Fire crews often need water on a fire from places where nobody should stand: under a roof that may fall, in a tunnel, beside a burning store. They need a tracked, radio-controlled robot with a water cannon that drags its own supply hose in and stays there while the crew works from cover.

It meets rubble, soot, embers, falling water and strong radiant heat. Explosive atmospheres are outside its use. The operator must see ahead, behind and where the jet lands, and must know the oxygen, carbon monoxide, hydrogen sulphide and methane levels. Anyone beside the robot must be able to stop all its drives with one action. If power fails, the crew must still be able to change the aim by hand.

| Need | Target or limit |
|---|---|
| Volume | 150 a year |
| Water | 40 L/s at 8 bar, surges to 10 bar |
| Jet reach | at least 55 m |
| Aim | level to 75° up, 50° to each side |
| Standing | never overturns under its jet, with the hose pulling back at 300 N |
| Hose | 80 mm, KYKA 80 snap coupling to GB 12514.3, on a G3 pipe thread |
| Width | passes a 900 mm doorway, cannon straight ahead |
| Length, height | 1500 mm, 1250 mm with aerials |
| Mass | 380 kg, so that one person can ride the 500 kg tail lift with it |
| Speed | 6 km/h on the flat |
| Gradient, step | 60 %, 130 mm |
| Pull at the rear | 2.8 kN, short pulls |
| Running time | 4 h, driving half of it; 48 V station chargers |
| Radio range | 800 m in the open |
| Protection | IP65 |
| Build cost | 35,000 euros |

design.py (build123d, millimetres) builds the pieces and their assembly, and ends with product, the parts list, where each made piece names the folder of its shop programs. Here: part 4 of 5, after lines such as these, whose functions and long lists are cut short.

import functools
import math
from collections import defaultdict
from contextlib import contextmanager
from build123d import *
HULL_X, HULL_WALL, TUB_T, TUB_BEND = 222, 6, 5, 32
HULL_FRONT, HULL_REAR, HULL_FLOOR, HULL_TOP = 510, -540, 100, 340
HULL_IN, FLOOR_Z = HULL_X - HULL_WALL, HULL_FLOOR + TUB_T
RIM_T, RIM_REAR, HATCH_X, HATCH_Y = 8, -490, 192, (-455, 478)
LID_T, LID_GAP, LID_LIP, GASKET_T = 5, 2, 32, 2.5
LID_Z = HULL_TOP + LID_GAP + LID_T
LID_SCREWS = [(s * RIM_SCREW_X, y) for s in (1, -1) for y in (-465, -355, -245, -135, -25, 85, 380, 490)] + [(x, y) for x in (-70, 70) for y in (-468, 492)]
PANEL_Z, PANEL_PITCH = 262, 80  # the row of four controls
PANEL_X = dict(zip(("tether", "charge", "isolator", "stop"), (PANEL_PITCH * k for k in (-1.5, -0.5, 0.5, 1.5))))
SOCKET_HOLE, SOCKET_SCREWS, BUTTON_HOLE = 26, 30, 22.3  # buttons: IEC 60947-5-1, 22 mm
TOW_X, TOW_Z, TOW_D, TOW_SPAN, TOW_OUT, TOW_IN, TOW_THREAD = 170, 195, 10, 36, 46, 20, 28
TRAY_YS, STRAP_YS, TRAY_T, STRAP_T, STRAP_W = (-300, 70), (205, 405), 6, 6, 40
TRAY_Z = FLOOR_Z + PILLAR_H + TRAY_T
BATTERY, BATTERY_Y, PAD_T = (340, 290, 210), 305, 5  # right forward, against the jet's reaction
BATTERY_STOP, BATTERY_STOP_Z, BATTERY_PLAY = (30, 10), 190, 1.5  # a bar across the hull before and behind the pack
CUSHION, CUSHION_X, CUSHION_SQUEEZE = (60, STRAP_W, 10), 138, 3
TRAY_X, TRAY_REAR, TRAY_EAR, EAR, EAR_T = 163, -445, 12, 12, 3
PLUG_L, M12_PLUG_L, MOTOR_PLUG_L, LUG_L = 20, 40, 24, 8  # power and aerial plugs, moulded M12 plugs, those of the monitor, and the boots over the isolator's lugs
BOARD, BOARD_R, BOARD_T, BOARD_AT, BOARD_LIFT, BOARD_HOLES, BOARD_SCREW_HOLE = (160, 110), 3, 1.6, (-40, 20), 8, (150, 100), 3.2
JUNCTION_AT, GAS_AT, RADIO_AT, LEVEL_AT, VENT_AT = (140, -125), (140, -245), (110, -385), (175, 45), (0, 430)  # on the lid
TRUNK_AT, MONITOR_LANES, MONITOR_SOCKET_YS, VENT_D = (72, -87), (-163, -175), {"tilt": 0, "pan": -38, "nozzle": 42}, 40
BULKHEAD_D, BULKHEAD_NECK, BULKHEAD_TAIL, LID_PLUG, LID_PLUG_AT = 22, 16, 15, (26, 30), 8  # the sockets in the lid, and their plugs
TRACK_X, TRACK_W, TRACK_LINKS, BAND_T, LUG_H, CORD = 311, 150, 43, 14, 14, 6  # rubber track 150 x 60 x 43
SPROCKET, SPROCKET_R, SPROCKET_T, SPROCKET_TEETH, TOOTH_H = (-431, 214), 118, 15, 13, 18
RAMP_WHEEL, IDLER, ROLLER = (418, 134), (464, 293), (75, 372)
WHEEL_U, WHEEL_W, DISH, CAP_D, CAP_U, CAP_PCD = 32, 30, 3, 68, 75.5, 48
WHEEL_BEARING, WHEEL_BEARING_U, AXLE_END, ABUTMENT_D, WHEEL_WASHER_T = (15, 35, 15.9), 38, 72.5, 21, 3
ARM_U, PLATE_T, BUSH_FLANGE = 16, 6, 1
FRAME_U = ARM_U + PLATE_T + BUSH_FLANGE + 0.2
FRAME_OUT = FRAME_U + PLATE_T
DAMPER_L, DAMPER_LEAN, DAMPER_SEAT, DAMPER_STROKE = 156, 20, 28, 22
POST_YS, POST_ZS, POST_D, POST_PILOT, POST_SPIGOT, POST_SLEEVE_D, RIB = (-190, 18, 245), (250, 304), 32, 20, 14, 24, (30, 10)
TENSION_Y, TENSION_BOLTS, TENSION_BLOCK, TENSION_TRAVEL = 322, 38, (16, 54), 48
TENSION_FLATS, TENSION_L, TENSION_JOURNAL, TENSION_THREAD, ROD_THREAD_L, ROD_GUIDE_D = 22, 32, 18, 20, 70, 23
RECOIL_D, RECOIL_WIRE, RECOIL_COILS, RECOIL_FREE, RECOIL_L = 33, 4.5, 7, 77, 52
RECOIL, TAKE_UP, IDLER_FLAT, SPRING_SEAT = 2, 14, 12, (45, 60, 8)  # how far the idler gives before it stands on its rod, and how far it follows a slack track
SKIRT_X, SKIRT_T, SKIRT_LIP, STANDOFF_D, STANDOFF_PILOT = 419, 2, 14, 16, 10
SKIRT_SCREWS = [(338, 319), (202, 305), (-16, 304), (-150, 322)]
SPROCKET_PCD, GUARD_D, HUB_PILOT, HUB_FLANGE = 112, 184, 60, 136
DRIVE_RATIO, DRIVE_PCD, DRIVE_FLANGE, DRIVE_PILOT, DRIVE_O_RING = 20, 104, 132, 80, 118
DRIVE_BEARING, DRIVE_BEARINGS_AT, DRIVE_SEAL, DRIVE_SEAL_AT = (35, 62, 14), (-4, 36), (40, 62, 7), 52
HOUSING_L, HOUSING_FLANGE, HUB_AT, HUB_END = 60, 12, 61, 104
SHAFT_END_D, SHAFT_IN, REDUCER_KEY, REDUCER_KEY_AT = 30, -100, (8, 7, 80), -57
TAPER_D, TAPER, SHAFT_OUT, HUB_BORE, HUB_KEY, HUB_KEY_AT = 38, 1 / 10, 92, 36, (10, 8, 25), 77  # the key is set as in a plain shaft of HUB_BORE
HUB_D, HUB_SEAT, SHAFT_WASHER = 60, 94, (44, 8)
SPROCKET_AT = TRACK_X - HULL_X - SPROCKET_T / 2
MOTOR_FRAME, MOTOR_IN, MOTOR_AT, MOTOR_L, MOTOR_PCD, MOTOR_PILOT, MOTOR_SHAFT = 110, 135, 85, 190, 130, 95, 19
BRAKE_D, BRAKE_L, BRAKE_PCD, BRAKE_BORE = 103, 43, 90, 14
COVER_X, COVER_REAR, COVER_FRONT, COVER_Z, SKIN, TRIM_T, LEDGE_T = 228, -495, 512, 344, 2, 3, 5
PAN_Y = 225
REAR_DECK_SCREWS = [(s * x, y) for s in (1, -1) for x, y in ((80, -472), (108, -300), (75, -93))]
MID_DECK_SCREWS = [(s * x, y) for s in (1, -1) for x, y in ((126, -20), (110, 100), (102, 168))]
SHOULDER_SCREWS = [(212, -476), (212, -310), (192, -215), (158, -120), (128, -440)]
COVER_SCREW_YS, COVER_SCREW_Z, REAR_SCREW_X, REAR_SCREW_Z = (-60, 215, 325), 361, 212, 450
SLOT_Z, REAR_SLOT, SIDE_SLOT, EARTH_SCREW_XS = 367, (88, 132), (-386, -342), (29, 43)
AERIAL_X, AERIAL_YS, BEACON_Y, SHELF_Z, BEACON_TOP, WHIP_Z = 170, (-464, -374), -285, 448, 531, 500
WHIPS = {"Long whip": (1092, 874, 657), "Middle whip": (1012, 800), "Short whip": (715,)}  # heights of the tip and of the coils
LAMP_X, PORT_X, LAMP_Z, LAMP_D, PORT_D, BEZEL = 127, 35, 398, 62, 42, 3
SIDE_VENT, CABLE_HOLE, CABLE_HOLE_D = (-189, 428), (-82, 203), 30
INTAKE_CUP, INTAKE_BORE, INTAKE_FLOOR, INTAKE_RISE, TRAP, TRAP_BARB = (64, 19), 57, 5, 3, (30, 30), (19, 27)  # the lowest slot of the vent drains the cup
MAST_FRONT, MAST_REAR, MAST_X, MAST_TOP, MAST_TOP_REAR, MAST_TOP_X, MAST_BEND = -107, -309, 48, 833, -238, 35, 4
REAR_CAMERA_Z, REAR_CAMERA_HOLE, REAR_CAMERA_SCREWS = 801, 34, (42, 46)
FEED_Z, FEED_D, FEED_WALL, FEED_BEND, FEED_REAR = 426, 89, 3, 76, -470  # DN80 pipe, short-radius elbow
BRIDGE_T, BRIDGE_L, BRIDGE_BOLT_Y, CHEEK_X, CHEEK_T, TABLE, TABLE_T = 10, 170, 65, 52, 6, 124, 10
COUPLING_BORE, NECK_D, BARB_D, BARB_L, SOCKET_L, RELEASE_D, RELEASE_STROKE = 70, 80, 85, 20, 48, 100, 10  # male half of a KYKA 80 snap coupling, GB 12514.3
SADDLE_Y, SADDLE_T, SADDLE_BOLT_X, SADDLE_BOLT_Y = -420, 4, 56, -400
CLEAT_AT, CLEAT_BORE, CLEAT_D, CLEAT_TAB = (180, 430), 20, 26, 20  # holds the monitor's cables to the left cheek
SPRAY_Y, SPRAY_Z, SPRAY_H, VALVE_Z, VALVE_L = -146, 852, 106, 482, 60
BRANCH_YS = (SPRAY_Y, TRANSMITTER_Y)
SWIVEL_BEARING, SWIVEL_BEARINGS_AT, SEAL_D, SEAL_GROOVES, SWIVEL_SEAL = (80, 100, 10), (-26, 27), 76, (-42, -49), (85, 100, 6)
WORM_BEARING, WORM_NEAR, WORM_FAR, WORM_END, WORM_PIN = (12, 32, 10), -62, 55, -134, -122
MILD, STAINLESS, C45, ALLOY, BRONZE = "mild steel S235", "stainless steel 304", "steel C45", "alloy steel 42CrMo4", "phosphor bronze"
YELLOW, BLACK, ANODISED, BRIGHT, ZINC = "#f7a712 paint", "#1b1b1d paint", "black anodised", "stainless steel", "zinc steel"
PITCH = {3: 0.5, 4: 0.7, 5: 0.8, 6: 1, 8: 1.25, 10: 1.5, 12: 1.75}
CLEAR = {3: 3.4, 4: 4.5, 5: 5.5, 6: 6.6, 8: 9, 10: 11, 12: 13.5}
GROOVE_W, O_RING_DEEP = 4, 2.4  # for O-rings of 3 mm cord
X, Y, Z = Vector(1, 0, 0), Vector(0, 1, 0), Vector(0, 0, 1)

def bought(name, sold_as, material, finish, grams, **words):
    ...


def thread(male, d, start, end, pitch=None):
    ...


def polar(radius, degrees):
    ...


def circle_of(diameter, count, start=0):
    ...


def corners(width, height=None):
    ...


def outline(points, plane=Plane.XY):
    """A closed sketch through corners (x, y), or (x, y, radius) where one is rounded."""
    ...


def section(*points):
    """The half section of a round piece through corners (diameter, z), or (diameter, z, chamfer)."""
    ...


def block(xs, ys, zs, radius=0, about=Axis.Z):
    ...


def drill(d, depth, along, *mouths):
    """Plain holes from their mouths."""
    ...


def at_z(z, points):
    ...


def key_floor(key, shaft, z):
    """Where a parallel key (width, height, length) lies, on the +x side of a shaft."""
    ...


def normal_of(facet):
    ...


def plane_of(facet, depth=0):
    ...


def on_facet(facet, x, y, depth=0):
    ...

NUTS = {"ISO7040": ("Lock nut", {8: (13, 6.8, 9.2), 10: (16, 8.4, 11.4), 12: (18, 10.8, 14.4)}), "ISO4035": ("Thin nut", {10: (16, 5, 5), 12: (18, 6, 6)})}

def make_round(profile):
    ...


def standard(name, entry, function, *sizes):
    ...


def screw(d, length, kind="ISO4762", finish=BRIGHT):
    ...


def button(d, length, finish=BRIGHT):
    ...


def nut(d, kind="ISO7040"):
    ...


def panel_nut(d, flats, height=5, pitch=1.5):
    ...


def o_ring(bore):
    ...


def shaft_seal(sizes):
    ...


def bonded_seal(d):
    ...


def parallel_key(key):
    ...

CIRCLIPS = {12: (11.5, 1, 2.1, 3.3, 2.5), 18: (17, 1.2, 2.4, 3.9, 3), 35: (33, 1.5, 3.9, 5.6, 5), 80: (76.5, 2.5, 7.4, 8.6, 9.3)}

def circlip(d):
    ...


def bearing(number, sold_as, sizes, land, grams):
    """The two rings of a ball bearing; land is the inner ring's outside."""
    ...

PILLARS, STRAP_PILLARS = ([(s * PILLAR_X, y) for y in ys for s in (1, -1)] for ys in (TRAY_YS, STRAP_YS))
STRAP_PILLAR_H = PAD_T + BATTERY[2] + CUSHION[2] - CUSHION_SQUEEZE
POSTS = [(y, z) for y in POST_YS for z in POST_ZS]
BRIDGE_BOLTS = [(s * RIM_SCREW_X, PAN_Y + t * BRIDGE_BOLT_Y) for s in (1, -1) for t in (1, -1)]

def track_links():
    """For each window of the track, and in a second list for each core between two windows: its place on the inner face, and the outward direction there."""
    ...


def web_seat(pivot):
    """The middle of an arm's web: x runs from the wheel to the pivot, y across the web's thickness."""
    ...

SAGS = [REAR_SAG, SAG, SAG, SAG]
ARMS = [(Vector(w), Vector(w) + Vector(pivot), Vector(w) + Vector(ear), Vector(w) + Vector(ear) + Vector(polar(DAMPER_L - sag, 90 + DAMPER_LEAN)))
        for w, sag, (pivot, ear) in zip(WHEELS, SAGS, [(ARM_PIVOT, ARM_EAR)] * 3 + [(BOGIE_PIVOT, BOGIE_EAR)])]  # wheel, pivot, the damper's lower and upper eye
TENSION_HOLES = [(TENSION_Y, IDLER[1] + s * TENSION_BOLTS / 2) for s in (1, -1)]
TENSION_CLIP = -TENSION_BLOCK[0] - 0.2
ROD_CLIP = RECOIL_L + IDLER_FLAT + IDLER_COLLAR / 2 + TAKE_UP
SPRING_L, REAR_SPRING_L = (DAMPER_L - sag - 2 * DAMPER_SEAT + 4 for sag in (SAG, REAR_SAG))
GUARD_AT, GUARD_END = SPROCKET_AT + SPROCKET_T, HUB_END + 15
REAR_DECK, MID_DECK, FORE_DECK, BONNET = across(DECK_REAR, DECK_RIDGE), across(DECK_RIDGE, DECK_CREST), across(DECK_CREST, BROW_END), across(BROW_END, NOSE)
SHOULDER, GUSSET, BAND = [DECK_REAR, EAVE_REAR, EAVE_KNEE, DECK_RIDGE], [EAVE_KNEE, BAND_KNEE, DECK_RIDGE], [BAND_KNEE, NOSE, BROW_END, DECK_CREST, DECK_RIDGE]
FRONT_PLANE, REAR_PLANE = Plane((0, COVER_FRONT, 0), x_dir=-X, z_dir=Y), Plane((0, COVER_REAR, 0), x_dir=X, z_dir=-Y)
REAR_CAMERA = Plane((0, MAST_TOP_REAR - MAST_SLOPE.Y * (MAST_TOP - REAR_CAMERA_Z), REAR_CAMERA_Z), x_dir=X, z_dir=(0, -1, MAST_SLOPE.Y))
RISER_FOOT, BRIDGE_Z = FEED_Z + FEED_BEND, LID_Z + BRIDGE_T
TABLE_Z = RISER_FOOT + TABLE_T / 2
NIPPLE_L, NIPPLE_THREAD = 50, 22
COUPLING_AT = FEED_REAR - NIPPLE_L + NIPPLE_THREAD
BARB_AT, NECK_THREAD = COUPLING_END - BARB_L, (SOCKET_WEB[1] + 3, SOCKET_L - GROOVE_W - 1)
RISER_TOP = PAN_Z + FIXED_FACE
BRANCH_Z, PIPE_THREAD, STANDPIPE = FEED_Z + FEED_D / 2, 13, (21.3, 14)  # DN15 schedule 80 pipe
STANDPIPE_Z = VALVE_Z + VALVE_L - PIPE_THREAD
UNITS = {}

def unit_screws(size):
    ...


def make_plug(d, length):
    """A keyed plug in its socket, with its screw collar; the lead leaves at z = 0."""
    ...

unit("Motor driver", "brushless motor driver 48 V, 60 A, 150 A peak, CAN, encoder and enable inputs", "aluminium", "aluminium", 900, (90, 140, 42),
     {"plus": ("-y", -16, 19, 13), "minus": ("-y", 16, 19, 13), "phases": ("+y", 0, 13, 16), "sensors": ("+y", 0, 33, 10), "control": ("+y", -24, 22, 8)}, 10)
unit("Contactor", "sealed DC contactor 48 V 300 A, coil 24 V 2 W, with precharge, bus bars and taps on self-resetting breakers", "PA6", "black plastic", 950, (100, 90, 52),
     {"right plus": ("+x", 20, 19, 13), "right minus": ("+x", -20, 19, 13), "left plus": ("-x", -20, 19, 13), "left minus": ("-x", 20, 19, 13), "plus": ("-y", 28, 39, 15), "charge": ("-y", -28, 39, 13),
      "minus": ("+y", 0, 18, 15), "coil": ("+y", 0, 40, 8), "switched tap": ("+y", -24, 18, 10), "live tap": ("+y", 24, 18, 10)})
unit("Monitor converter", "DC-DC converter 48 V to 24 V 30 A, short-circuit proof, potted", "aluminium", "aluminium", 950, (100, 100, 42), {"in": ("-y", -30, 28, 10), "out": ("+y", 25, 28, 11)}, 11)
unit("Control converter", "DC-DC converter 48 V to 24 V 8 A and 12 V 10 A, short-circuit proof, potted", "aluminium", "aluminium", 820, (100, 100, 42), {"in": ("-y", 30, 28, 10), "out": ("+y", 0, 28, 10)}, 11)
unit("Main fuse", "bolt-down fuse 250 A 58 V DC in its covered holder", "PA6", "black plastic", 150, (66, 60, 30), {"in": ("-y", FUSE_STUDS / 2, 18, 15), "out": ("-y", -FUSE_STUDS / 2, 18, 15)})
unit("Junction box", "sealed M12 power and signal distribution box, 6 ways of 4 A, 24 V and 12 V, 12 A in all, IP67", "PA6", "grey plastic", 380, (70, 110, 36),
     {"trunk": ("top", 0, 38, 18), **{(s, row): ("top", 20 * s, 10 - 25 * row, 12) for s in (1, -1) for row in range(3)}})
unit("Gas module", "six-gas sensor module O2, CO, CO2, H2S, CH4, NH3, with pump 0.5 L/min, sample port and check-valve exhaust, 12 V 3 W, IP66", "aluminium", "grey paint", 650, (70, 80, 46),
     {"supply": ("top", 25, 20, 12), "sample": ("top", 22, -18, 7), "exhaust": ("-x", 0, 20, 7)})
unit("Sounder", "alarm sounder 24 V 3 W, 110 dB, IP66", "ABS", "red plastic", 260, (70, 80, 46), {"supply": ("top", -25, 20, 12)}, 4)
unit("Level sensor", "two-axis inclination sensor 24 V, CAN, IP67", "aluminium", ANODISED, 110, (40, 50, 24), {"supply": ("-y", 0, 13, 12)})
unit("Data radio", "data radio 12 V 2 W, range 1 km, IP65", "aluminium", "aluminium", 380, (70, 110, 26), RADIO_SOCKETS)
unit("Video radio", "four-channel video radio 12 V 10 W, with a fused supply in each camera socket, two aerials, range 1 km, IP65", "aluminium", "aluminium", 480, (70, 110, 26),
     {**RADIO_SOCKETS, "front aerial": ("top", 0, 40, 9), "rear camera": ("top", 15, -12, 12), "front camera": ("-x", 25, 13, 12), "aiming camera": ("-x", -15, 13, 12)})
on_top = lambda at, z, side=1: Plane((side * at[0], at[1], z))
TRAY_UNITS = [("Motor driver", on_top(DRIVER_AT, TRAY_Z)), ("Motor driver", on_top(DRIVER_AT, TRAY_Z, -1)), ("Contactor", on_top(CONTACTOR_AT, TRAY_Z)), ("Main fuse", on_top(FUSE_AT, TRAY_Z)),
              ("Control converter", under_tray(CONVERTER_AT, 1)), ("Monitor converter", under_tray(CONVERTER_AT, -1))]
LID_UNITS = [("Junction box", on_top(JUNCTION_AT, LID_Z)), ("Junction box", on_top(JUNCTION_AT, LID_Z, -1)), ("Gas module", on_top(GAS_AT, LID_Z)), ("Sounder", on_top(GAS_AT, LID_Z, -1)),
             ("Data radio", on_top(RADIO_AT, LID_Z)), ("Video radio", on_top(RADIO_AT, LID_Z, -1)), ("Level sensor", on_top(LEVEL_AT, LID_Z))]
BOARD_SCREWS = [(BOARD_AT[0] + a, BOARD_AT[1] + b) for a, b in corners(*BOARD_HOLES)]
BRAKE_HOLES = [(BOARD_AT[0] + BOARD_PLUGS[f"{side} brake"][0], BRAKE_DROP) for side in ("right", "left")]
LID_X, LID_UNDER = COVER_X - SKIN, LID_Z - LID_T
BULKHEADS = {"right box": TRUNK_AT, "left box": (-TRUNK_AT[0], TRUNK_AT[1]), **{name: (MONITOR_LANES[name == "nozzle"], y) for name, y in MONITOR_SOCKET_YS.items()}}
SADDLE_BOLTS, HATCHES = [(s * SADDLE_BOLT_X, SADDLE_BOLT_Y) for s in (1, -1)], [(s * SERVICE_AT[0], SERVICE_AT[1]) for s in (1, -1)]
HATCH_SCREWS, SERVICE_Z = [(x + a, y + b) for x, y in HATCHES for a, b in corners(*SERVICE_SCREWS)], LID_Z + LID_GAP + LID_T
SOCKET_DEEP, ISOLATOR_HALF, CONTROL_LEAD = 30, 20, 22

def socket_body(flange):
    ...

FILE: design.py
@bought("Charge socket", "flange socket 48 V 25 A with screw cap on a chain, IP67", "zinc", "chrome", 110)
def make_charge_socket():
    with BuildPart() as socket:
        socket_body(40)
        revolve(section((0, 3), (28, 3), (28, 9), (34, 9, 1), (34, 26, 2), (6, 26), (6, 29, 1), (0, 29)), Axis.Z)
        drill(3, 14, Z, *at_z(11, circle_of(36, 16)))
    return socket.part


ISOLATOR_LUGS = {s: (-11 * s, s * (ISOLATOR_HALF + LUG_L), -CONTROL_LEAD) for s in (1, -1)}
ISOLATOR = "battery isolator switch 48 V 300 A, 22 mm neck, with key, IP67"


@bought("Isolator", ISOLATOR, "PA6", "black plastic", 190, threads=[thread(True, 22, (0, 0, -TUB_T), (0, 0, 12), 1.5)])
def make_isolator():
    h = ISOLATOR_HALF
    with BuildPart() as switch:
        add(block((-h, h), (-h, h), (-TUB_T, -TUB_T - 38), 5))
        add([Plane(p, z_dir=s * Y) * make_plug(15, LUG_L) for s, p in ISOLATOR_LUGS.items()])
        revolve(section((0, -TUB_T), (22, -TUB_T), (22, 14, 1), (17, 14), (15, 34, 1), (6.1, 34), (6.1, 27), (10.1, 27), (10.1, 24), (0, 24)), Axis.Z)
    return switch.part


@bought("Isolator key", ISOLATOR, "steel", "chrome", 4)
def make_isolator_key():  # captive while it is on
    return make_round(section((0, 24), (10, 24), (10, 27), (6, 27), (6, 34), (10, 34), (10, 41, 2), (0, 41)))


@bought("Isolator nut", "ring nut M22 x 1.5, 40 across, for a battery isolator", "PA6", "black plastic", 9, threads=[thread(False, 22, (0, 0, 0), (0, 0, 10), 1.5)])
def make_isolator_nut():
    with BuildPart() as collar:
        revolve(section((22, 0), (40, 0), (40, 4), (32, 10), (22, 10)), Axis.Z)
        drill(6, 8, Z, *at_z(2, circle_of(41, 8)))
    return collar.part


STOP = "emergency stop button 22 mm, 30 mm head, twist release, 2 NC, IP67"


@bought("Stop body", STOP, "PA6", "chrome", 14, threads=[thread(True, 22, (0, 0, -0.5), (0, 0, -13), 1.5)])
def make_stop_body():
    return make_round(section((0, -13), (22, -13), (22, 0), (29.5, 0), (29.5, 11, 1.2), (18.3, 11), (18.3, 5), (0, 5)))


@bought("Stop head", STOP, "PA6", "red plastic", 9)
def make_stop_head():
    return make_round(outline([(0, 10), (9, 10), (9, 20), (15, 20, 1.5), (15, 39, 8), (0, 39)], Plane.XZ))


@bought("Stop contacts", STOP, "PA6", "grey plastic", 28)
def make_stop_contacts():
    with BuildPart() as contacts:
        add([block((-15, 15), (-15, 15), (-13, -19), 2), *[block((s * 0.2, s * 9.8), (-19, 19), (-19, -47)) for s in (1, -1)]])
    return contacts.part


# ---------------------------------------------------------------- lamps, cameras and aerials: z = 0 on their panel
LAMP, LAMP_DEEP, PORT_DEEP = "LED spot lamp 12 V 9 W, M50 barrel, IP67", 40, 36


@bought("Lamp body", LAMP, "aluminium", "chrome", 150, threads=[thread(True, 50, (0, 0, 0), (0, 0, -14), 1.5)])
def make_lamp_body():
    with BuildPart() as lamp:
        revolve(section((0, -LAMP_DEEP), (44, -LAMP_DEEP, 3), (44, -14), (50, -14), (50, 0), (LAMP_D, 0), (LAMP_D, BEZEL + 2, 1.5), (52, BEZEL + 2), (52, 1.5), (0, 1.5)), Axis.Z)
        add([Pos(*p) * make_round(section((0, -9), (5, -9), (21, 1.5), (0, 1.5))) for p in circle_of(25, 3, 90)], mode=Mode.SUBTRACT)  # three reflectors
    return lamp.part


@bought("Lamp glass", LAMP, "glass", "clear", 12)
def make_lamp_glass():
    return make_round(section((0, 1.5), (52, 1.5), (52, BEZEL + 1), (0, BEZEL + 1)))


def port_body():
    revolve(section((0, -PORT_DEEP), (28, -PORT_DEEP, 2), (28, -14), (32, -14), (32, 0), (PORT_D, 0), (PORT_D, BEZEL + 2, 1.5), (30, BEZEL + 2), (30, 1), (0, 1)), Axis.Z)


FRONT_CAMERA, RANGE_SENSOR, PORT_THREAD = "colour camera 12 V 2 W, M32 barrel, IP67", "ultrasonic range sensor 12 V, 3 m, M32 barrel, IP67", [thread(True, 32, (0, 0, 0), (0, 0, -14), 1.5)]


@bought("Front camera", FRONT_CAMERA, "aluminium", ANODISED, 70, threads=PORT_THREAD)
def make_front_camera():
    with BuildPart() as camera:
        port_body()
    return camera.part


@bought("Front camera lens", FRONT_CAMERA, "glass", "#59616b plastic", 4)
def make_front_camera_lens():
    return make_round(section((0, 1), (30, 1), (30, 2), (16, 2), (14, 4), (0, 4.5)))


@bought("Range sensor", RANGE_SENSOR, "aluminium", ANODISED, 70, threads=PORT_THREAD)
def make_range_sensor():
    with BuildPart() as sensor:
        port_body()
    return sensor.part


@bought("Range sensor face", RANGE_SENSOR, "PP", "white plastic", 2)
def make_range_sensor_face():
    return make_round(section((0, 1), (30, 1), (30, BEZEL + 1.5, 0.5), (0, BEZEL + 1.5)))


REAR_CAMERA_DEEP = 34


@bought("Rear camera", "colour camera 12 V 4 W with infrared ring, on a flange, IP67", "aluminium", ANODISED, 120)
def make_rear_camera():
    w, h = (side / 2 + 8 for side in REAR_CAMERA_SCREWS)
    with BuildPart() as camera:
        add(block((-w, w), (-h, h), (0, 3), 3))
        revolve(section((0, -REAR_CAMERA_DEEP), (33, -REAR_CAMERA_DEEP, 2), (33, 1), (50, 1), (50, 7, 1), (46, 7), (46, 3), (0, 3)), Axis.Z)
        drill(CLEAR[3], 3, Z, *corners(*REAR_CAMERA_SCREWS))
    return camera.part


STEM_L = 12


@bought("Beacon", "LED warning dome 24 V 1 W, red, M22 stem, IP67", "PC", "red plastic", 45, threads=[thread(True, 22, (0, 0, 0), (0, 0, -STEM_L), 1.5)])
def make_beacon():
    top = BEACON_TOP - SHELF_Z
    return make_round(outline([(0, -STEM_L), (11, -STEM_L), (11, 0), (16, 0), (16, top - 22), (15, top - 21), (15, top, 13), (0, top)], Plane.XZ))


@bought("Aerial socket", "aerial bulkhead base, N type, M16 x 1, IP67", "brass", "white plastic", 70,
        threads=[thread(True, 16, (0, 0, 0), (0, 0, -STEM_L), 1), thread(True, 10, (0, 0, WHIP_Z - SHELF_Z), (0, 0, WHIP_Z - SHELF_Z + 10))])
def make_aerial_socket():
    top = WHIP_Z - SHELF_Z
    return make_round(section((0, -STEM_L), (16, -STEM_L, 0.6), (16, 0), (23, 0), (23, 4), (20, 4), (20, top, 1), (10, top), (10, top + 10, 0.8), (0, top + 10)))


def make_whip(tip, *coils):
    swell = lambda d, low, high: [(2.5, low - 6), (d, low), (d, high), (2.5, high + 6)]
    stem = [p for z in sorted(coils) for p in swell(10, z - WHIP_Z - 18, z - WHIP_Z + 18)]
    return make_round(section((0, 12), (10, 12), (10, 0), (19, 0), (18, 22), (11, 30), (8, 58), (2.5, 68), *stem, (2.5, tip - WHIP_Z - 14), (5, tip - WHIP_Z - 12), (5, tip - WHIP_Z, 1), (0, tip - WHIP_Z)))


def whip(name):
    entry = {"bought": f"steel whip aerial {WHIPS[name][0] - WHIP_Z} mm", "material": "spring steel", "finish": "blackened steel", "grams": 30 + 15 * len(WHIPS[name]), "threads": [thread(False, 10, (0, 0, 0), (0, 0, 12))]}
    return standard(name, entry, make_whip, *WHIPS[name])


WASHER_T = 2
WASHERS = {"Washer M8": ("large washer ISO 7093 M8, 8.4 x 24 x 2", 8.4, 24), "Washer M10": ("ISO7089 M10", 10.5, 20), "Pivot washer": ("wide washer BS 4320 form C M10, 10.5 x 24 x 2", 10.5, 24)}


def washer(name):
    kind, bore, outside = WASHERS[name]
    entry = {"bought": kind, "material": STAINLESS, "finish": BRIGHT, "grams": round(0.0062 * (outside**2 - bore**2) * WASHER_T, 1)}
    return standard(name, entry, lambda: make_round(section((bore, 0), (outside, 0), (outside, WASHER_T), (bore, WASHER_T))))


WHEEL_RINGS = bearing("3202", "double-row ball bearing 3202-2RS, 15 x 35 x 15.9", WHEEL_BEARING, 21.5, 66)
DRIVE_RINGS = bearing("6007", "deep-groove ball bearing 6007-2RS, 35 x 62 x 14", DRIVE_BEARING, 44.5, 160)
WORM_RINGS = bearing("7201", "angular contact ball bearing 7201-B-2RS, 12 x 32 x 10", WORM_BEARING, 18.4, 37)
SWIVEL_RINGS = bearing("QJ1816", "four-point contact ball bearing QJ1816-2RS, 80 x 100 x 10, 30 kN static axial", SWIVEL_BEARING, 87, 150)


# ================================================================ assembly: each copy with its place, body, joins and step
PLACES, BODIES, ORDER = defaultdict(list), defaultdict(list, hull=[]), []
JOINS, JOINTS, LOOPS, COUPLES, STOPS, SPRINGS, DRIVES, CABLES = ([] for _ in range(8))
BENCH, SIDES = [ORDER], {1: "right", -1: "left"}


def xyz(vector):
    return [round(v, 4) + 0.0 for v in Vector(vector)]


def place_of(*places):
    return math.prod((p.location if isinstance(p, Plane) else p for p in places), start=Location())


def facing(point, out):
    return Plane(Vector(point), z_dir=out)


def abeam(x, point=(0, 0), out=1):
    """A frame on a line across the robot: its x forward, its z to the right, or to the left if out is -1."""
    return Plane((x, *list(point)[:2]), x_dir=Y, z_dir=X * out)


def copy_of(piece, place=Plane.XY, body="hull"):
    PLACES[piece].append(place_of(place))
    BODIES[body].append(f"{piece}-{len(PLACES[piece])}")
    return BODIES[body][-1]


def step(copies, way=None, travel=60, **words):
    move = {} if way is None else {"path": [xyz(w) for w in way]} if isinstance(way, list) else {"from": xyz(way), "travel": travel}
    BENCH[-1].append({"put": [copies] if isinstance(copies, str) else list(copies), **move, **words})
    return copies


def join(kind, copy, *others):
    JOINS.extend([copy, other, kind] for other in others)


def put(piece, place=Plane.XY, way=None, travel=60, body="hull", **joined):
    """One copy in a step of its own; joined names the copies that it is welded, pressed or glued to."""
    copy = step(copy_of(piece, place, body), way, travel)
    for kind, others in joined.items():
        join(kind, copy, *([others] if isinstance(others, str) else others))
    return copy


def fasten(piece, frame, points=((0, 0),), body="hull", travel=None, then=()):
    """Screws or nuts at points of a frame, which come along its z; then is the rest of their way out."""
    travel = travel or 4 + (int(piece.split("x")[-1].split()[0]) if "screw M" in piece else 14)
    copies = [copy_of(piece, place_of(frame, Pos(*p)), body) for p in points]
    return step(copies, [frame.z_dir * travel, *then] if then else frame.z_dir, travel)


def bolt_flange(piece, frame, points, body, travel):
    """Screws that are brought in past a flange's pipe: from the side if it stands, along it if it lies."""
    for p in points:
        outward = (frame.from_local_coords(p) - frame.origin).normalized()
        fasten(piece, frame, [p], body, travel, [outward * 175] if abs(frame.z_dir.Z) > 0.5 else [outward * 12, frame.z_dir * 250])


@contextmanager
def group(name, way, travel=60, **words):
    """What is built on the bench, and then put as one."""
    BENCH.append([])
    yield
    ORDER.append({"group": name, "steps": BENCH.pop()})
    step(f"@{name}", way, travel, **words)


def hinge(name, on, frame, **words):
    JOINTS.append({"name": name, "type": "hinge", "on": on, "moves": words.pop("moves", name), "at": xyz(frame.origin), "axis": xyz(frame.z_dir), **words})


def fit_bearing(rings, frame, way, travel, housing, shaft_body, housing_body="hull"):
    outer, inner = step([copy_of(rings[0], frame, housing_body), copy_of(rings[1], frame, shaft_body)], way, travel)
    if housing:
        join("press", outer, housing)
    return outer, inner


def fit_key(key, frame, shaft, z, body, then=None):
    return put(parallel_key(key), place_of(frame, key_floor(key, shaft, z)), [frame.x_dir * 4, then] if then else frame.x_dir, 12, body)


# ---------------------------------------------------------------- hull
def build_hull():
    tub = put("Hull tub")
    sides = [put("Hull side", abeam(s * HULL_X - HULL_WALL * (s > 0)), s * X, weld=tub) for s in SIDES]
    ribs = [put("Hull rib", Pos(s * (HULL_IN - RIB[0] / 2), y, FLOOR_Z), Z, 240, weld=[tub, side]) for s, side in zip(SIDES, sides) for y in POST_YS]
    for t in (1, -1):
        put("Battery stop", abeam(-HULL_IN, (BATTERY_Y + t * (BATTERY[1] / 2 + BATTERY_PLAY + BATTERY_STOP[0] / 2), BATTERY_STOP_Z)), Z, 170, weld=sides)
    put("Hull rim", Pos(0, 0, HULL_TOP - RIM_T), Z, weld=[tub, *sides, *ribs])
    for piece, points in (("Pillar", PILLARS), ("Strap pillar", STRAP_PILLARS)):
        for x, y in points:
            put(piece, Pos(x, y, FLOOR_Z), Z, 260, weld=tub)
    for s, side in zip(SIDES, sides):
        for post in POSTS:
            put("Frame post", abeam(s * HULL_X, post, s), s * X, 20, weld=side)


def rear_face(x, z=PANEL_Z):
    return Plane((x, HULL_REAR, z), x_dir=X, z_dir=-Y)


def behind(frame, depth):
    return Plane(frame.offset(-depth).origin, x_dir=frame.x_dir, z_dir=-frame.z_dir)


def build_rear_controls():
    for s in SIDES:
        face, legs = rear_face(s * TOW_X, TOW_Z), [(t * TOW_SPAN / 2, 0) for t in (1, -1)]
        with group(f"{SIDES[s]} tow loop", -Y, 30):
            put("Tow loop", Pos(face.origin))
            for piece, out in ((nut(TOW_D, "ISO4035"), 1.5), (bonded_seal(TOW_D), 0)):
                step([copy_of(piece, face.shift_origin(face.from_local_coords(p)).offset(out)) for p in legs], Y, 30)
        fasten(nut(TOW_D), behind(face, TUB_T), legs, travel=110, then=[-s * X * 10, Z * 200])
    for name in ("tether", "charge"):
        put(f"{name.title()} socket", rear_face(PANEL_X[name]), -Y, 40)
        fasten(button(3, 8, BLACK if name == "tether" else BRIGHT), rear_face(PANEL_X[name]).offset(3), corners(SOCKET_SCREWS))
    face = rear_face(PANEL_X["isolator"])
    step([copy_of("Isolator", face), copy_of("Isolator key", face)], [Y * 140, Z * 150])
    put("Isolator nut", face, -Y, 50)
    face = rear_face(PANEL_X["stop"])
    step([copy_of("Stop body", face), copy_of("Stop head", face)], -Y, 20)
    fasten(panel_nut(22, 27), behind(face, TUB_T), travel=110, then=[Z * 150])
    put("Stop contacts", face, [Y * 110, Z * 150])


# ---------------------------------------------------------------- track drive
def motor_frame(s):
    return Plane((s * (HULL_IN - MOTOR_IN), SPROCKET[0] + MOTOR_AT, SPROCKET[1]), x_dir=s * X, z_dir=Y)


def sprocket_frame(s):
    tooth = track_links()[0][0][1]
    return Plane((s * HULL_X, *SPROCKET), x_dir=(0, tooth.X, tooth.Y), z_dir=s * X)


def build_drive(s):
    side, out = SIDES[s], s * X
    wheel, rotor_body, motor = f"{side} sprocket", f"{side} rotor", motor_frame(s)
    fixed, turning = Plane((s * HULL_X, *SPROCKET), x_dir=-s * Z, z_dir=out), sprocket_frame(s)
    with group(f"{side} gearmotor", [-out * 28, Y * 45, Z * 220]):
        _, output, coupling = step([copy_of("Reducer housing", fixed.offset(-HULL_WALL)), copy_of("Reducer output", turning.offset(-HULL_WALL), wheel), copy_of("Reducer input", motor, rotor_body)])
        stator, rotor = step([copy_of("Drive motor stator", motor), copy_of("Drive motor rotor", motor, rotor_body)], Y, 50)
        fasten(screw(8, 25), motor.offset(12), circle_of(MOTOR_PCD, 4, 45))
        _, disc = step([copy_of("Brake body", motor.offset(MOTOR_L)), copy_of("Brake disc", motor.offset(MOTOR_L), rotor_body)], Y, 30)
        fasten(screw(5, 50), motor.offset(MOTOR_L + BRAKE_L), circle_of(BRAKE_PCD, 3, 90))
    with group(f"{side} bearing unit", out, 120):
        housing = put("Bearing housing", fixed)
        with group(f"{side} shaft", out, 170):
            shaft = put("Drive shaft", turning, body=wheel)
            join("press", shaft, fit_bearing(DRIVE_RINGS, fixed.offset(DRIVE_BEARINGS_AT[1]), -out, 160, housing, wheel)[1])
        join("press", shaft, fit_bearing(DRIVE_RINGS, fixed.offset(DRIVE_BEARINGS_AT[0]), -out, 120, housing, wheel)[1])  # by a sleeve that bears on both its rings
        put(circlip(35), turning.offset(DRIVE_BEARINGS_AT[0] - CIRCLIPS[35][1]), -out, 110, wheel, snap=shaft)
        put(shaft_seal(DRIVE_SEAL), fixed.offset(DRIVE_SEAL_AT), out, 60, press=housing)
        put(o_ring(DRIVE_O_RING), fixed.offset(O_RING_DEEP / 2), -out, 110)
        fit_key(REDUCER_KEY, turning, SHAFT_END_D, REDUCER_KEY_AT, wheel)
        fit_key(HUB_KEY, turning, HUB_BORE, HUB_KEY_AT, wheel)
    fasten(bonded_seal(8), fixed.offset(HOUSING_FLANGE), circle_of(DRIVE_PCD, 6))
    fasten(screw(8, 30), fixed.offset(HOUSING_FLANGE + 1), circle_of(DRIVE_PCD, 6))
    with group(f"{side} hub", out, 50):
        put("Sprocket hub", turning, body=wheel)
        put("V ring", turning.offset(HOUSING_L), -out, 25, wheel)
    put("Shaft washer", turning.offset(HUB_SEAT), out, 15, wheel)
    fasten(screw(12, 30), turning.offset(HUB_SEAT + SHAFT_WASHER[1]), body=wheel)  # class 80, tightened to 80 N m
    hinge(f"{side} track", "hull", facing(fixed.origin, -X), moves=wheel)
    hinge(rotor_body, "hull", motor)
    COUPLES.append({"follows": rotor_body, "drive": f"{side} track", "ratio": s * DRIVE_RATIO, "between": [coupling, output], "unit": True})
    DRIVES.append({"joint": f"{side} track", "by": [stator, rotor], "rated": 120, "peak": 300, "speed": 930, "brake": True})


# ---------------------------------------------------------------- side frames
def build_wheel(s, out, name, piece, centre, on, spacer):
    """The wheel on one end of an axle."""
    frame, wheel = abeam(s * TRACK_X, centre, out), f"{SIDES[s]} {name} {'outer' if out == s else 'inner'}"
    put(spacer, frame, out * X, 50, on)
    with group(wheel, out * X, 45):
        disc = put(piece, frame, body=wheel)
        fit_bearing(WHEEL_RINGS, frame.offset(WHEEL_BEARING_U), out * X, 30, disc, on, wheel)
    put("Wheel washer", frame.offset(WHEEL_BEARING_U + WHEEL_BEARING[2]), out * X, 22, on)
    fasten(nut(12), frame.offset(WHEEL_BEARING_U + WHEEL_BEARING[2] + WHEEL_WASHER_T), body=on)
    put("Wheel cap", frame, out * X, 20, wheel)
    fasten(screw(4, 20), frame.offset(CAP_U - 4), circle_of(CAP_PCD, 4), wheel)
    hinge(wheel, on, facing(frame.origin, -X))
    return wheel, disc, on


def bolt_through(s, points, bolt, d, under=None):
    """Bolts across the side plates: heads outward, on the washer under them if there is one, and lock nuts inward."""
    if under:
        step([copy_of(under, abeam(s * (TRACK_X + FRAME_OUT), p, s)) for p in points], s * X, 10)
    step([copy_of(bolt, abeam(s * (TRACK_X + FRAME_OUT + WASHER_T * bool(under)), p, s)) for p in points], s * X, 84)
    step([copy_of(nut(d), abeam(s * (TRACK_X - FRAME_OUT), p, -s)) for p in points], -s * X, 24)


def build_arm(s, k):
    (centre, pivot, ear, top), side, x, sag = ARMS[k], SIDES[s], s * TRACK_X, SAGS[k]
    coil, fitted = ("Rear spring", "Spring", "Spring", "Front spring")[k], SPRING_L if k else REAR_SPRING_L
    arm, damper, plunger = (f"{side} {name} {k + 1}" for name in ("arm", "damper", "damper rod"))
    axles = [(f"wheel {k + 1}", centre), ("ramp wheel", Vector(RAMP_WHEEL))][:1 + (k == 3)]
    along = Plane((x, ear.X, ear.Y), x_dir=X, z_dir=(0, *polar(1, 90 + DAMPER_LEAN)))
    with bench(arm):
        web = put("Arm web", place_of(abeam(x, centre), web_seat(pivot - centre), Rot(90, 0, 0)), body=arm)
        plates = {out: put("Bogie plate" if k == 3 else "Arm plate", abeam(x + ARM_U if out > 0 else x - ARM_U - PLATE_T, centre), out * X, 12, arm, weld=web) for out in (1, -1)}
        for out, plate in plates.items():
            put("Arm bush", abeam(x + out * (ARM_U + PLATE_T), pivot, out), out * X, 12, arm, press=plate)
        for _, p in axles:
            put("Arm axle", abeam(x, p), X, 100, arm, press=list(plates.values()))
        put("Frame sleeve", abeam(x, pivot), X, 60)
        with group(damper, along.z_dir, 60):
            body, rod_end = step([copy_of("Damper body", along.offset(-sag), damper), copy_of("Damper rod", along, plunger)])
            spring = put(coil, along.offset(DAMPER_SEAT), -along.z_dir, 110)
            eye = put("Damper eye", along, -along.z_dir, 25, plunger)
        put(washer("Washer M8"), abeam(s * (TRACK_X + ARM_U + PLATE_T), ear, s), s * X, 10, arm)
        fasten(screw(8, 60), abeam(s * (TRACK_X + ARM_U + PLATE_T + WASHER_T), ear, s), body=arm)
        fasten(nut(8), abeam(s * (TRACK_X - ARM_U - PLATE_T), ear, -s), body=arm)
    reach, span = (ear - pivot).length, (top - pivot).length
    opening_at = lambda length: math.degrees(math.acos((reach**2 + span**2 - length**2) / (2 * reach * span)))
    droop, bump = (round(opening_at(DAMPER_L - sag) - opening_at(length), 2) for length in (DAMPER_L, DAMPER_L - DAMPER_STROKE))
    hinge(arm, "hull", abeam(x, pivot, -1), range=[droop, bump])
    leans = [(ear - top).get_signed_angle(pivot + (ear - pivot).rotate(Axis.Z, -droop - (bump - droop) * n / 8) - top, Z) for n in range(9)]
    hinge(damper, "hull", abeam(x, top), range=[round(min(leans) - 0.1, 1), round(max(leans) + 0.1, 1)])
    JOINTS.append({"name": plunger, "type": "slide", "on": damper, "moves": plunger, "at": xyz(along.origin), "axis": xyz(along.z_dir), "range": [-sag, DAMPER_STROKE - sag]})
    LOOPS.append({"between": [plunger, arm], "at": xyz(along.origin), "axis": [1, 0, 0]})
    STOPS.extend({"joint": arm, "at": at, "between": [end, body]} for at, end in ((droop, rod_end), (bump, eye)))
    SPRINGS.append({"copy": spring, "from": [plunger, xyz(along.offset(DAMPER_SEAT).origin)], "to": [damper, xyz(along.offset(DAMPER_SEAT + fitted).origin)]})
    return arm, axles


def build_tensioner(s):
    """The idler's axle slides in the side plates, sprung on a rod; a captive nut pushes the rod."""
    side, x = SIDES[s], s * TRACK_X
    slide, pushed, screwed, locking = (f"{side} {name}" for name in ("idler axle", "tension rod", "tension nut", "lock nut"))
    push, coil = (Plane((x, y, IDLER[1]), x_dir=X, z_dir=Y) for y in (TENSION_Y + TENSION_BLOCK[0] / 2, IDLER[0] - IDLER_FLAT - RECOIL_L))
    with group(f"{side} tensioner", s * X, 110):
        spindle = put("Tension rod", coil, body=pushed)
        seat = put("Spring seat", coil.offset(-SPRING_SEAT[2]), -Y, 75, pushed)
        spring = put("Recoil spring", coil, Y, 110)
        axle = put("Idler axle", abeam(x, IDLER), Y, 60, slide)
        put(circlip(12), coil.offset(ROD_CLIP), Y, 10, pushed, snap=spindle)
        lock = put(nut(12, "ISO4035"), push.offset(TENSION_L), -Y, 45, locking)
        sleeve = put("Tension nut", push, -Y, 40, screwed)
        put("Tension block", abeam(x, (TENSION_Y, IDLER[1])), -Y, 25)
        put(circlip(TENSION_JOURNAL), push.offset(TENSION_CLIP - CIRCLIPS[TENSION_JOURNAL][1]), -Y, 10, screwed, snap=sleeve)
    half, lead = TENSION_TRAVEL / 2, PITCH[12] / 360  # a new track is taut at mid slot; the slot's front half is kept for the spring's take-up and the track's stretch
    freed = round((coil.origin.Y - SPRING_SEAT[2] - push.origin.Y - TENSION_L - NUTS["ISO4035"][1][12][1]) / lead)
    hinge(screwed, "hull", push, range=[0, round(half / lead)], holds_by=[lock, sleeve], after={locking: freed})
    JOINTS.append({"name": pushed, "type": "slide", "on": "hull", "moves": pushed, "at": xyz(coil.origin), "axis": [0, 1, 0], "range": [-half, 0]})
    JOINTS.append({"name": slide, "type": "slide", "on": pushed, "moves": slide, "at": [x, *IDLER], "axis": [0, 1, 0], "range": [-RECOIL, 0]})
    JOINTS.append({"name": locking, "type": "screw", "on": pushed, "moves": locking, "at": xyz(push.offset(TENSION_L).origin), "axis": [0, 1, 0], "pitch": PITCH[12], "range": [0, freed], "holds_by": [lock, sleeve]})
    STOPS.extend({"joint": locking, "at": at, "between": [lock, end]} for at, end in ((0, sleeve), (freed, seat)))
    STOPS.append({"joint": slide, "at": -RECOIL, "between": [axle, spindle]})
    SPRINGS.append({"copy": spring, "from": [pushed, xyz(coil.origin)], "to": [slide, xyz(coil.offset(RECOIL_L).origin)]})
    COUPLES.append({"follows": pushed, "drive": screwed, "ratio": -lead, "between": [spindle, sleeve]})
    return slide, axle


def build_side_frame(s):
    """Builds it with its inner wheels and bolts it on; returns these, and what its axles carry."""
    side, x, out = SIDES[s], s * TRACK_X, s * X
    plate_at = lambda t: abeam(x + FRAME_U if t > 0 else x - FRAME_OUT)
    with group(f"{side} side frame", out, 90):
        put("Side plate", plate_at(-s))
        arms = [build_arm(s, k) for k in range(len(ARMS))]
        step([f"@{arm}" for arm, _ in arms], out, 110)
        step([copy_of("Frame axle", abeam(x, ROLLER))] + [copy_of("Post sleeve", abeam(x, p)) for p in POSTS], out, 110)
        slide, idler_axle = build_tensioner(s)
        with group(f"{side} outer plate", out, 60):
            plate = put("Side plate", plate_at(s))
            for p in SKIRT_SCREWS:
                put("Skirt standoff", abeam(s * (TRACK_X + FRAME_OUT), p, s), out, 10, weld=plate)
        bolt_through(s, [arm[1] for arm in ARMS], button(10, 80), 10, washer("Pivot washer"))
        bolt_through(s, [arm[3] for arm in ARMS] + TENSION_HOLES, screw(8, 70), 8)
        axles = [(name, "Wheel", centre, arm, "Arm spacer") for arm, carried in arms for name, centre in carried]
        axles += [("roller", "Wheel", ROLLER, "hull", "Frame spacer"), ("idler", "Idler", IDLER, slide, "Idler spacer")]
        wheels = [build_wheel(s, -s, *axle) for axle in axles]
    step([copy_of(washer("Washer M10"), abeam(s * (TRACK_X + FRAME_OUT), p, s)) for p in POSTS], out, 10)
    step([copy_of(screw(10, 80), abeam(s * (TRACK_X + FRAME_OUT + WASHER_T), p, s)) for p in POSTS], out, 84)
    STOPS.append({"joint": f"{side} tension rod", "at": -TENSION_TRAVEL / 2, "between": [idler_axle, plate]})
    return wheels, axles


@contextmanager
def bench(name):
    """A group that is put later."""
    BENCH.append([])
    yield
    ORDER.append({"group": name, "steps": BENCH.pop()})

def build_track(s, wheels, axles):
    """The endless track is laid round its sprocket, and both go on from the side before the outer wheels."""
    side, out, turning = SIDES[s], s * X, sprocket_frame(s)
    with group(f"{side} track and sprocket", out, 200):
        sprocket = put("Sprocket", turning.offset(SPROCKET_AT), body=f"{side} sprocket")
        track = step(copy_of("Track", abeam(s * TRACK_X)), in_place="wound")
    put("Sprocket guard", turning, out, 60, f"{side} sprocket")
    fasten(button(10, 40), turning.offset(GUARD_END - 8), circle_of(SPROCKET_PCD, 4), f"{side} sprocket")
    for joint, disc, on in wheels + [build_wheel(s, s, *axle) for axle in axles]:
        COUPLES.append({"follows": joint, "drive": f"{side} track", "between": [disc, sprocket], "belt": track})
        if on.endswith("idler axle"):
            STOPS.extend({"joint": name, "at": 0, "between": [disc, track]} for name in (on, f"{side} tension rod"))
    put(f"{side.title()} skirt", Pos(s * SKIRT_X, 0, 0), out, 40)
    step([copy_of(button(6, 12, BLACK), abeam(s * SKIRT_X, p, s)) for p in SKIRT_SCREWS], out, 16)


# ---------------------------------------------------------------- electrics, lid and waterway
def fit_units(units):
    for name, place in units:
        put(name, place, place.z_dir, 60)
        fasten(screw(4, 8), place.offset(EAR_T), unit_screws(UNITS[name][0]))


BOARD_PLANE, BATTERY_PLANE = on_top(BOARD_AT, TRAY_Z + BOARD_LIFT), on_top((0, BATTERY_Y), FLOOR_Z + PAD_T)


def build_electrics():
    put("Battery pad", Pos(0, BATTERY_Y, FLOOR_Z), Z, 250, glue="Hull tub-1")
    put("Battery", BATTERY_PLANE, Z, 250)
    for k, y in enumerate(STRAP_YS, 1):
        with group(f"battery strap {k}", Z, 80):
            strap = put("Battery strap", Pos(0, y, FLOOR_Z + STRAP_PILLAR_H))
            for s in SIDES:
                put("Battery cushion", Pos(s * CUSHION_X, y, FLOOR_Z + STRAP_PILLAR_H - CUSHION[2] + CUSHION_SQUEEZE / 2), -Z, 10, glue=strap)
    fasten(screw(6, 16), Plane.XY.offset(FLOOR_Z + STRAP_PILLAR_H + STRAP_T), STRAP_PILLARS)
    with group("tray", Z, 110):
        put("Tray", Pos(0, 0, TRAY_Z - TRAY_T))
        step([copy_of("Tray grommet", Pos(*p, TRAY_Z)) for p in BRAKE_HOLES], Z, 15)
        fit_units(TRAY_UNITS)
        fasten("Board standoff", Plane.XY.offset(TRAY_Z), BOARD_SCREWS)
        put("Control board", BOARD_PLANE, Z, 30)
        fasten(screw(3, 6), BOARD_PLANE.offset(BOARD_T), corners(*BOARD_HOLES))
    fasten(screw(6, 16), Plane.XY.offset(TRAY_Z), PILLARS)
    put("Lid gasket", Pos(0, 0, HULL_TOP), Z, 20)
    for piece, points in (("Lid stop", LID_SCREWS), ("Bridge seat", BRIDGE_BOLTS)):
        fasten(piece, Plane.XY.offset(HULL_TOP), points)
    with group("lid", Z, 40):
        put("Lid")
        step([copy_of("Lid socket", Pos(*p, LID_Z)) for p in BULKHEADS.values()], -Z, 25)
        fasten(panel_nut(BULKHEAD_D, 27), Plane.XY.offset(LID_Z), BULKHEADS.values())
        fasten("Hull vent", Plane.XY.offset(LID_Z), [VENT_AT])
        fasten(panel_nut(VENT_D, 46), facing((*VENT_AT, LID_UNDER), -Z))
        fit_units(LID_UNITS)
    fasten(screw(6, 16), Plane.XY.offset(LID_Z), LID_SCREWS)
    fasten("Lid plug", Plane.XY.offset(LID_Z + LID_PLUG_AT), BULKHEADS.values())
    for piece, z in (("Hatch gasket", LID_Z), ("Service hatch", SERVICE_Z - LID_T)):
        step([copy_of(piece, Pos(*p, z)) for p in HATCHES], Z, 20)
    fasten(screw(5, 12), Plane.XY.offset(SERVICE_Z), HATCH_SCREWS)


CLEAT = Plane((-CHEEK_X - CHEEK_T - CLEAT_D / 2, *CLEAT_AT), x_dir=-X, z_dir=Z)


def build_waterway():
    with group("waterway", Z, 80):
        elbow = put("Feed elbow", Pos(0, PAN_Y, RISER_FOOT))
        riser = put("Riser", Pos(0, PAN_Y, RISER_FOOT), Z, 20, weld=elbow)  # this pressure seam is welded and tested in the open, before the table covers it
        table = put("Pedestal table", Pos(0, PAN_Y, TABLE_Z - TABLE_T), Z, 120, weld=riser)
        cheeks = [put("Pedestal cheek", abeam(x, (PAN_Y, BRIDGE_Z)), -Z, 20, weld=table) for x in (CHEEK_X, -CHEEK_X - CHEEK_T)]
        put("Bridge", Pos(0, 0, LID_Z), -Z, 20, weld=cheeks)
        put("Riser flange", Pos(0, PAN_Y, RISER_TOP), Z, 20, weld=riser)
        pipe = put("Feed pipe", Plane((0, FEED_REAR, FEED_Z), x_dir=Z, z_dir=Y), -Y, 30, weld=elbow)
        put("Pipe saddle", Plane.XY, -Z, 60, weld=pipe)
        put("Inlet nipple", facing((0, FEED_REAR, FEED_Z), -Y), -Y, 20, weld=pipe)
        for y in BRANCH_YS:
            put("Branch nipple", Pos(0, y, BRANCH_Z), Z, 20, weld=pipe)
    fasten(screw(8, 25), Plane.XY.offset(BRIDGE_Z), BRIDGE_BOLTS)
    fasten(screw(5, 10), Plane.XY.offset(LID_Z + SADDLE_T), SADDLE_BOLTS, travel=140)
    put("Cable cleat", CLEAT, -X, 20)
    fasten(screw(5, 8), facing(CLEAT.from_local_coords((2 - CLEAT_D / 2, 0, -CLEAT_TAB)), -X))
    for piece, y in zip(("Cooling valve", "Pressure transmitter"), BRANCH_YS):
        put(piece, Pos(0, y, VALVE_Z), Z, 20)
    mouth = facing((0, COUPLING_AT, FEED_Z), -Y)
    with group("coupling", -Y, 30):
        spigot = put("Hose coupling", mouth)
        release = put("Release ring", mouth, Y, 50, "release ring")
        put(o_ring(75), mouth.offset(NECK_THREAD[1] + GROOVE_W / 2), Y, 25)
        seat = put("Coupling socket", mouth, Y, 25)
        put("Coupling gasket", mouth.offset(NIPPLE_THREAD - 0.5), Y, 35)
    JOINTS.append({"name": "release", "type": "slide", "on": "hull", "moves": "release ring", "at": xyz(mouth.offset(SOCKET_L).origin), "axis": [0, -1, 0], "range": [0, RELEASE_STROKE], "holds_by": "hand"})
    STOPS.extend({"joint": "release", "at": at, "between": [release, end]} for at, end in ((0, seat), (RELEASE_STROKE, spigot)))


# ---------------------------------------------------------------- cover
def turned_over(plane):
    """Takes a flat piece, whose middle lies in this plane, to the other side of the robot."""
    image = lambda v: Vector(-v.X, v.Y, v.Z)
    return Plane(image(plane.origin), x_dir=image(plane.x_dir), z_dir=-image(plane.z_dir)).location * plane.location.inverse()


def screw_panel(facet, points, s=1):
    flip = lambda v: Vector(s * v.X, v.Y, v.Z)
    step([copy_of(button(5, 8), facing(flip(on_facet(facet, x, y)), flip(normal_of(facet)))) for x, y in points], flip(normal_of(facet)), 12)


def front_face(x):
    return Plane((x, COVER_FRONT + SKIN, LAMP_Z), x_dir=-X, z_dir=Y)


AERIALS = {"Long whip": (-AERIAL_X, AERIAL_YS[0]), "Middle whip": (AERIAL_X, AERIAL_YS[0]), "Short whip": (-AERIAL_X, AERIAL_YS[1])}
BEACONS = [(s * AERIAL_X, BEACON_Y) for s in SIDES]
INTAKE = Plane((COVER_X - SKIN, SIDE_VENT[0], SIDE_VENT[1] + INTAKE_RISE), x_dir=-Y, z_dir=-X)


def build_cover():
    with group("cover", [Y * 45, Z * 320]):
        wall = put("Front wall")
        deck = put("Fore deck", way=-Y, weld=wall)
        bands, ledges = [], []
        for s in SIDES:
            flat = lambda facet, depth: Location() if s > 0 else turned_over(plane_of(facet, depth))
            side = put(f"{SIDES[s].title()} cover side", way=s * X, weld=wall)
            if s > 0:
                put("Intake cup", INTAKE, -X, 20, weld=side)
            bands.append(put("Cover band", flat(BAND, SKIN / 2), s * X + Z, weld=[side, deck]))
            gusset = put("Cover gusset", flat(GUSSET, SKIN / 2), Z, weld=[side, bands[-1]])
            ledges.append(put("Shoulder ledge", flat(SHOULDER, SKIN + LEDGE_T / 2), -Y, weld=[side, gusset]))
            put("Aerial shelf", Pos(0, 0, SHELF_Z) * (Location() if s > 0 else turned_over(Plane.XY.offset(-TRIM_T / 2))), -Z, 120, weld=side)
            put("Panel tab", Plane((s * REAR_SCREW_X, COVER_REAR + LEDGE_T * (s > 0), REAR_SCREW_Z), x_dir=s * X, z_dir=-s * Y), -Y, 20, weld=side)
        mid = put("Mid ledge", way=-Z, travel=200, weld=bands)
        put("Rear ledge", way=-Z, travel=200, weld=[mid, *ledges])  # welded from below, so that the decks lie flat
        put("Lamp plate", way=Y, travel=10, weld=wall)
        fasten("Water trap", INTAKE.offset(INTAKE_CUP[1]))
        fittings = [(s * LAMP_X, "Lamp body", "Lamp glass", panel_nut(50, 57)) for s in SIDES]
        for x, body, glass, lock in [*fittings, (PORT_X, "Front camera", "Front camera lens", panel_nut(32, 36)), (-PORT_X, "Range sensor", "Range sensor face", panel_nut(32, 36))]:
            step([copy_of(body, front_face(x)), copy_of(glass, front_face(x))], Y, 50)
            fasten(lock, behind(front_face(x), SKIN), travel=45)
        for piece, points, lock in (("Aerial socket", AERIALS.values(), panel_nut(16, 19, 4, 1)), ("Beacon", BEACONS, panel_nut(22, 27))):
            fasten(piece, Plane.XY.offset(SHELF_Z), points, travel=80)
            step([copy_of(lock, facing((*p, SHELF_Z - TRIM_T), -Z)) for p in points], -Z, 14)
    for s in SIDES:
        step([copy_of(button(5, 8, YELLOW), abeam(s * COVER_X, (y, COVER_SCREW_Z), s)) for y in COVER_SCREW_YS], s * X, 14)
        put(f"{SIDES[s].title()} shoulder plate", way=Z)
        screw_panel(SHOULDER, SHOULDER_SCREWS, s)
    put("Rear panel", way=-Y, travel=120)
    fasten(button(5, 8), REAR_PLANE.offset(SKIN), [(s * REAR_SCREW_X, z) for s in SIDES for z in (COVER_SCREW_Z, REAR_SCREW_Z)] + [(REAR_SLOT[1], SLOT_Z)])
    fasten(button(5, 8), REAR_PLANE, [(x, SLOT_Z) for x in EARTH_SCREW_XS])  # earthing points, in the coupling's notch
    with group("mid deck", [Z * 20, -Y * 45, Z * 150]):
        put("Mid deck")
        put("Grommet", GROMMET, GROMMET.z_dir, 10)
    screw_panel(MID_DECK, MID_DECK_SCREWS)
    with group("mast", Z, 80):
        deck = put("Rear deck")
        right = put("Right mast half", way=X, weld=deck)
        left = put("Left mast half", way=-X, weld=[deck, right])
        put("Camera backing", REAR_CAMERA.offset(-SKIN - TRIM_T), [-REAR_CAMERA.z_dir * 30, Z * 80], weld=[right, left])
        cap = put("Mast cap", Pos(0, 0, MAST_TOP), Z, 20, weld=[right, left])
        put("Pipe guide", Pos(0, SPRAY_Y, MAST_TOP + TRIM_T), Z, 10, glue=cap)
        camera = put("Rear camera", REAR_CAMERA, REAR_CAMERA.z_dir, 45)
        put("Camera glass", REAR_CAMERA.offset(3), REAR_CAMERA.z_dir, 10, glue=camera)
        fasten(button(3, 8), REAR_CAMERA.offset(3), corners(*REAR_CAMERA_SCREWS))
    screw_panel(REAR_DECK, REAR_DECK_SCREWS)
    put("Standpipe", Pos(0, SPRAY_Y, STANDPIPE_Z), Z, 340)
    with group("spray head", Z, 20):
        head = put("Spray head", Pos(0, SPRAY_Y, SPRAY_Z))
        put("Spray cap", Pos(0, SPRAY_Y, SPRAY_Z), Z, 30, press=head)
    step([copy_of(whip(name), Pos(*p, WHIP_Z)) for name, p in AERIALS.items()], Z, 20)


GROMMET = facing(on_facet(MID_DECK, *CABLE_HOLE), normal_of(MID_DECK))


# ---------------------------------------------------------------- monitor
def within(frame, plane):
    return Plane(place_of(frame, plane))
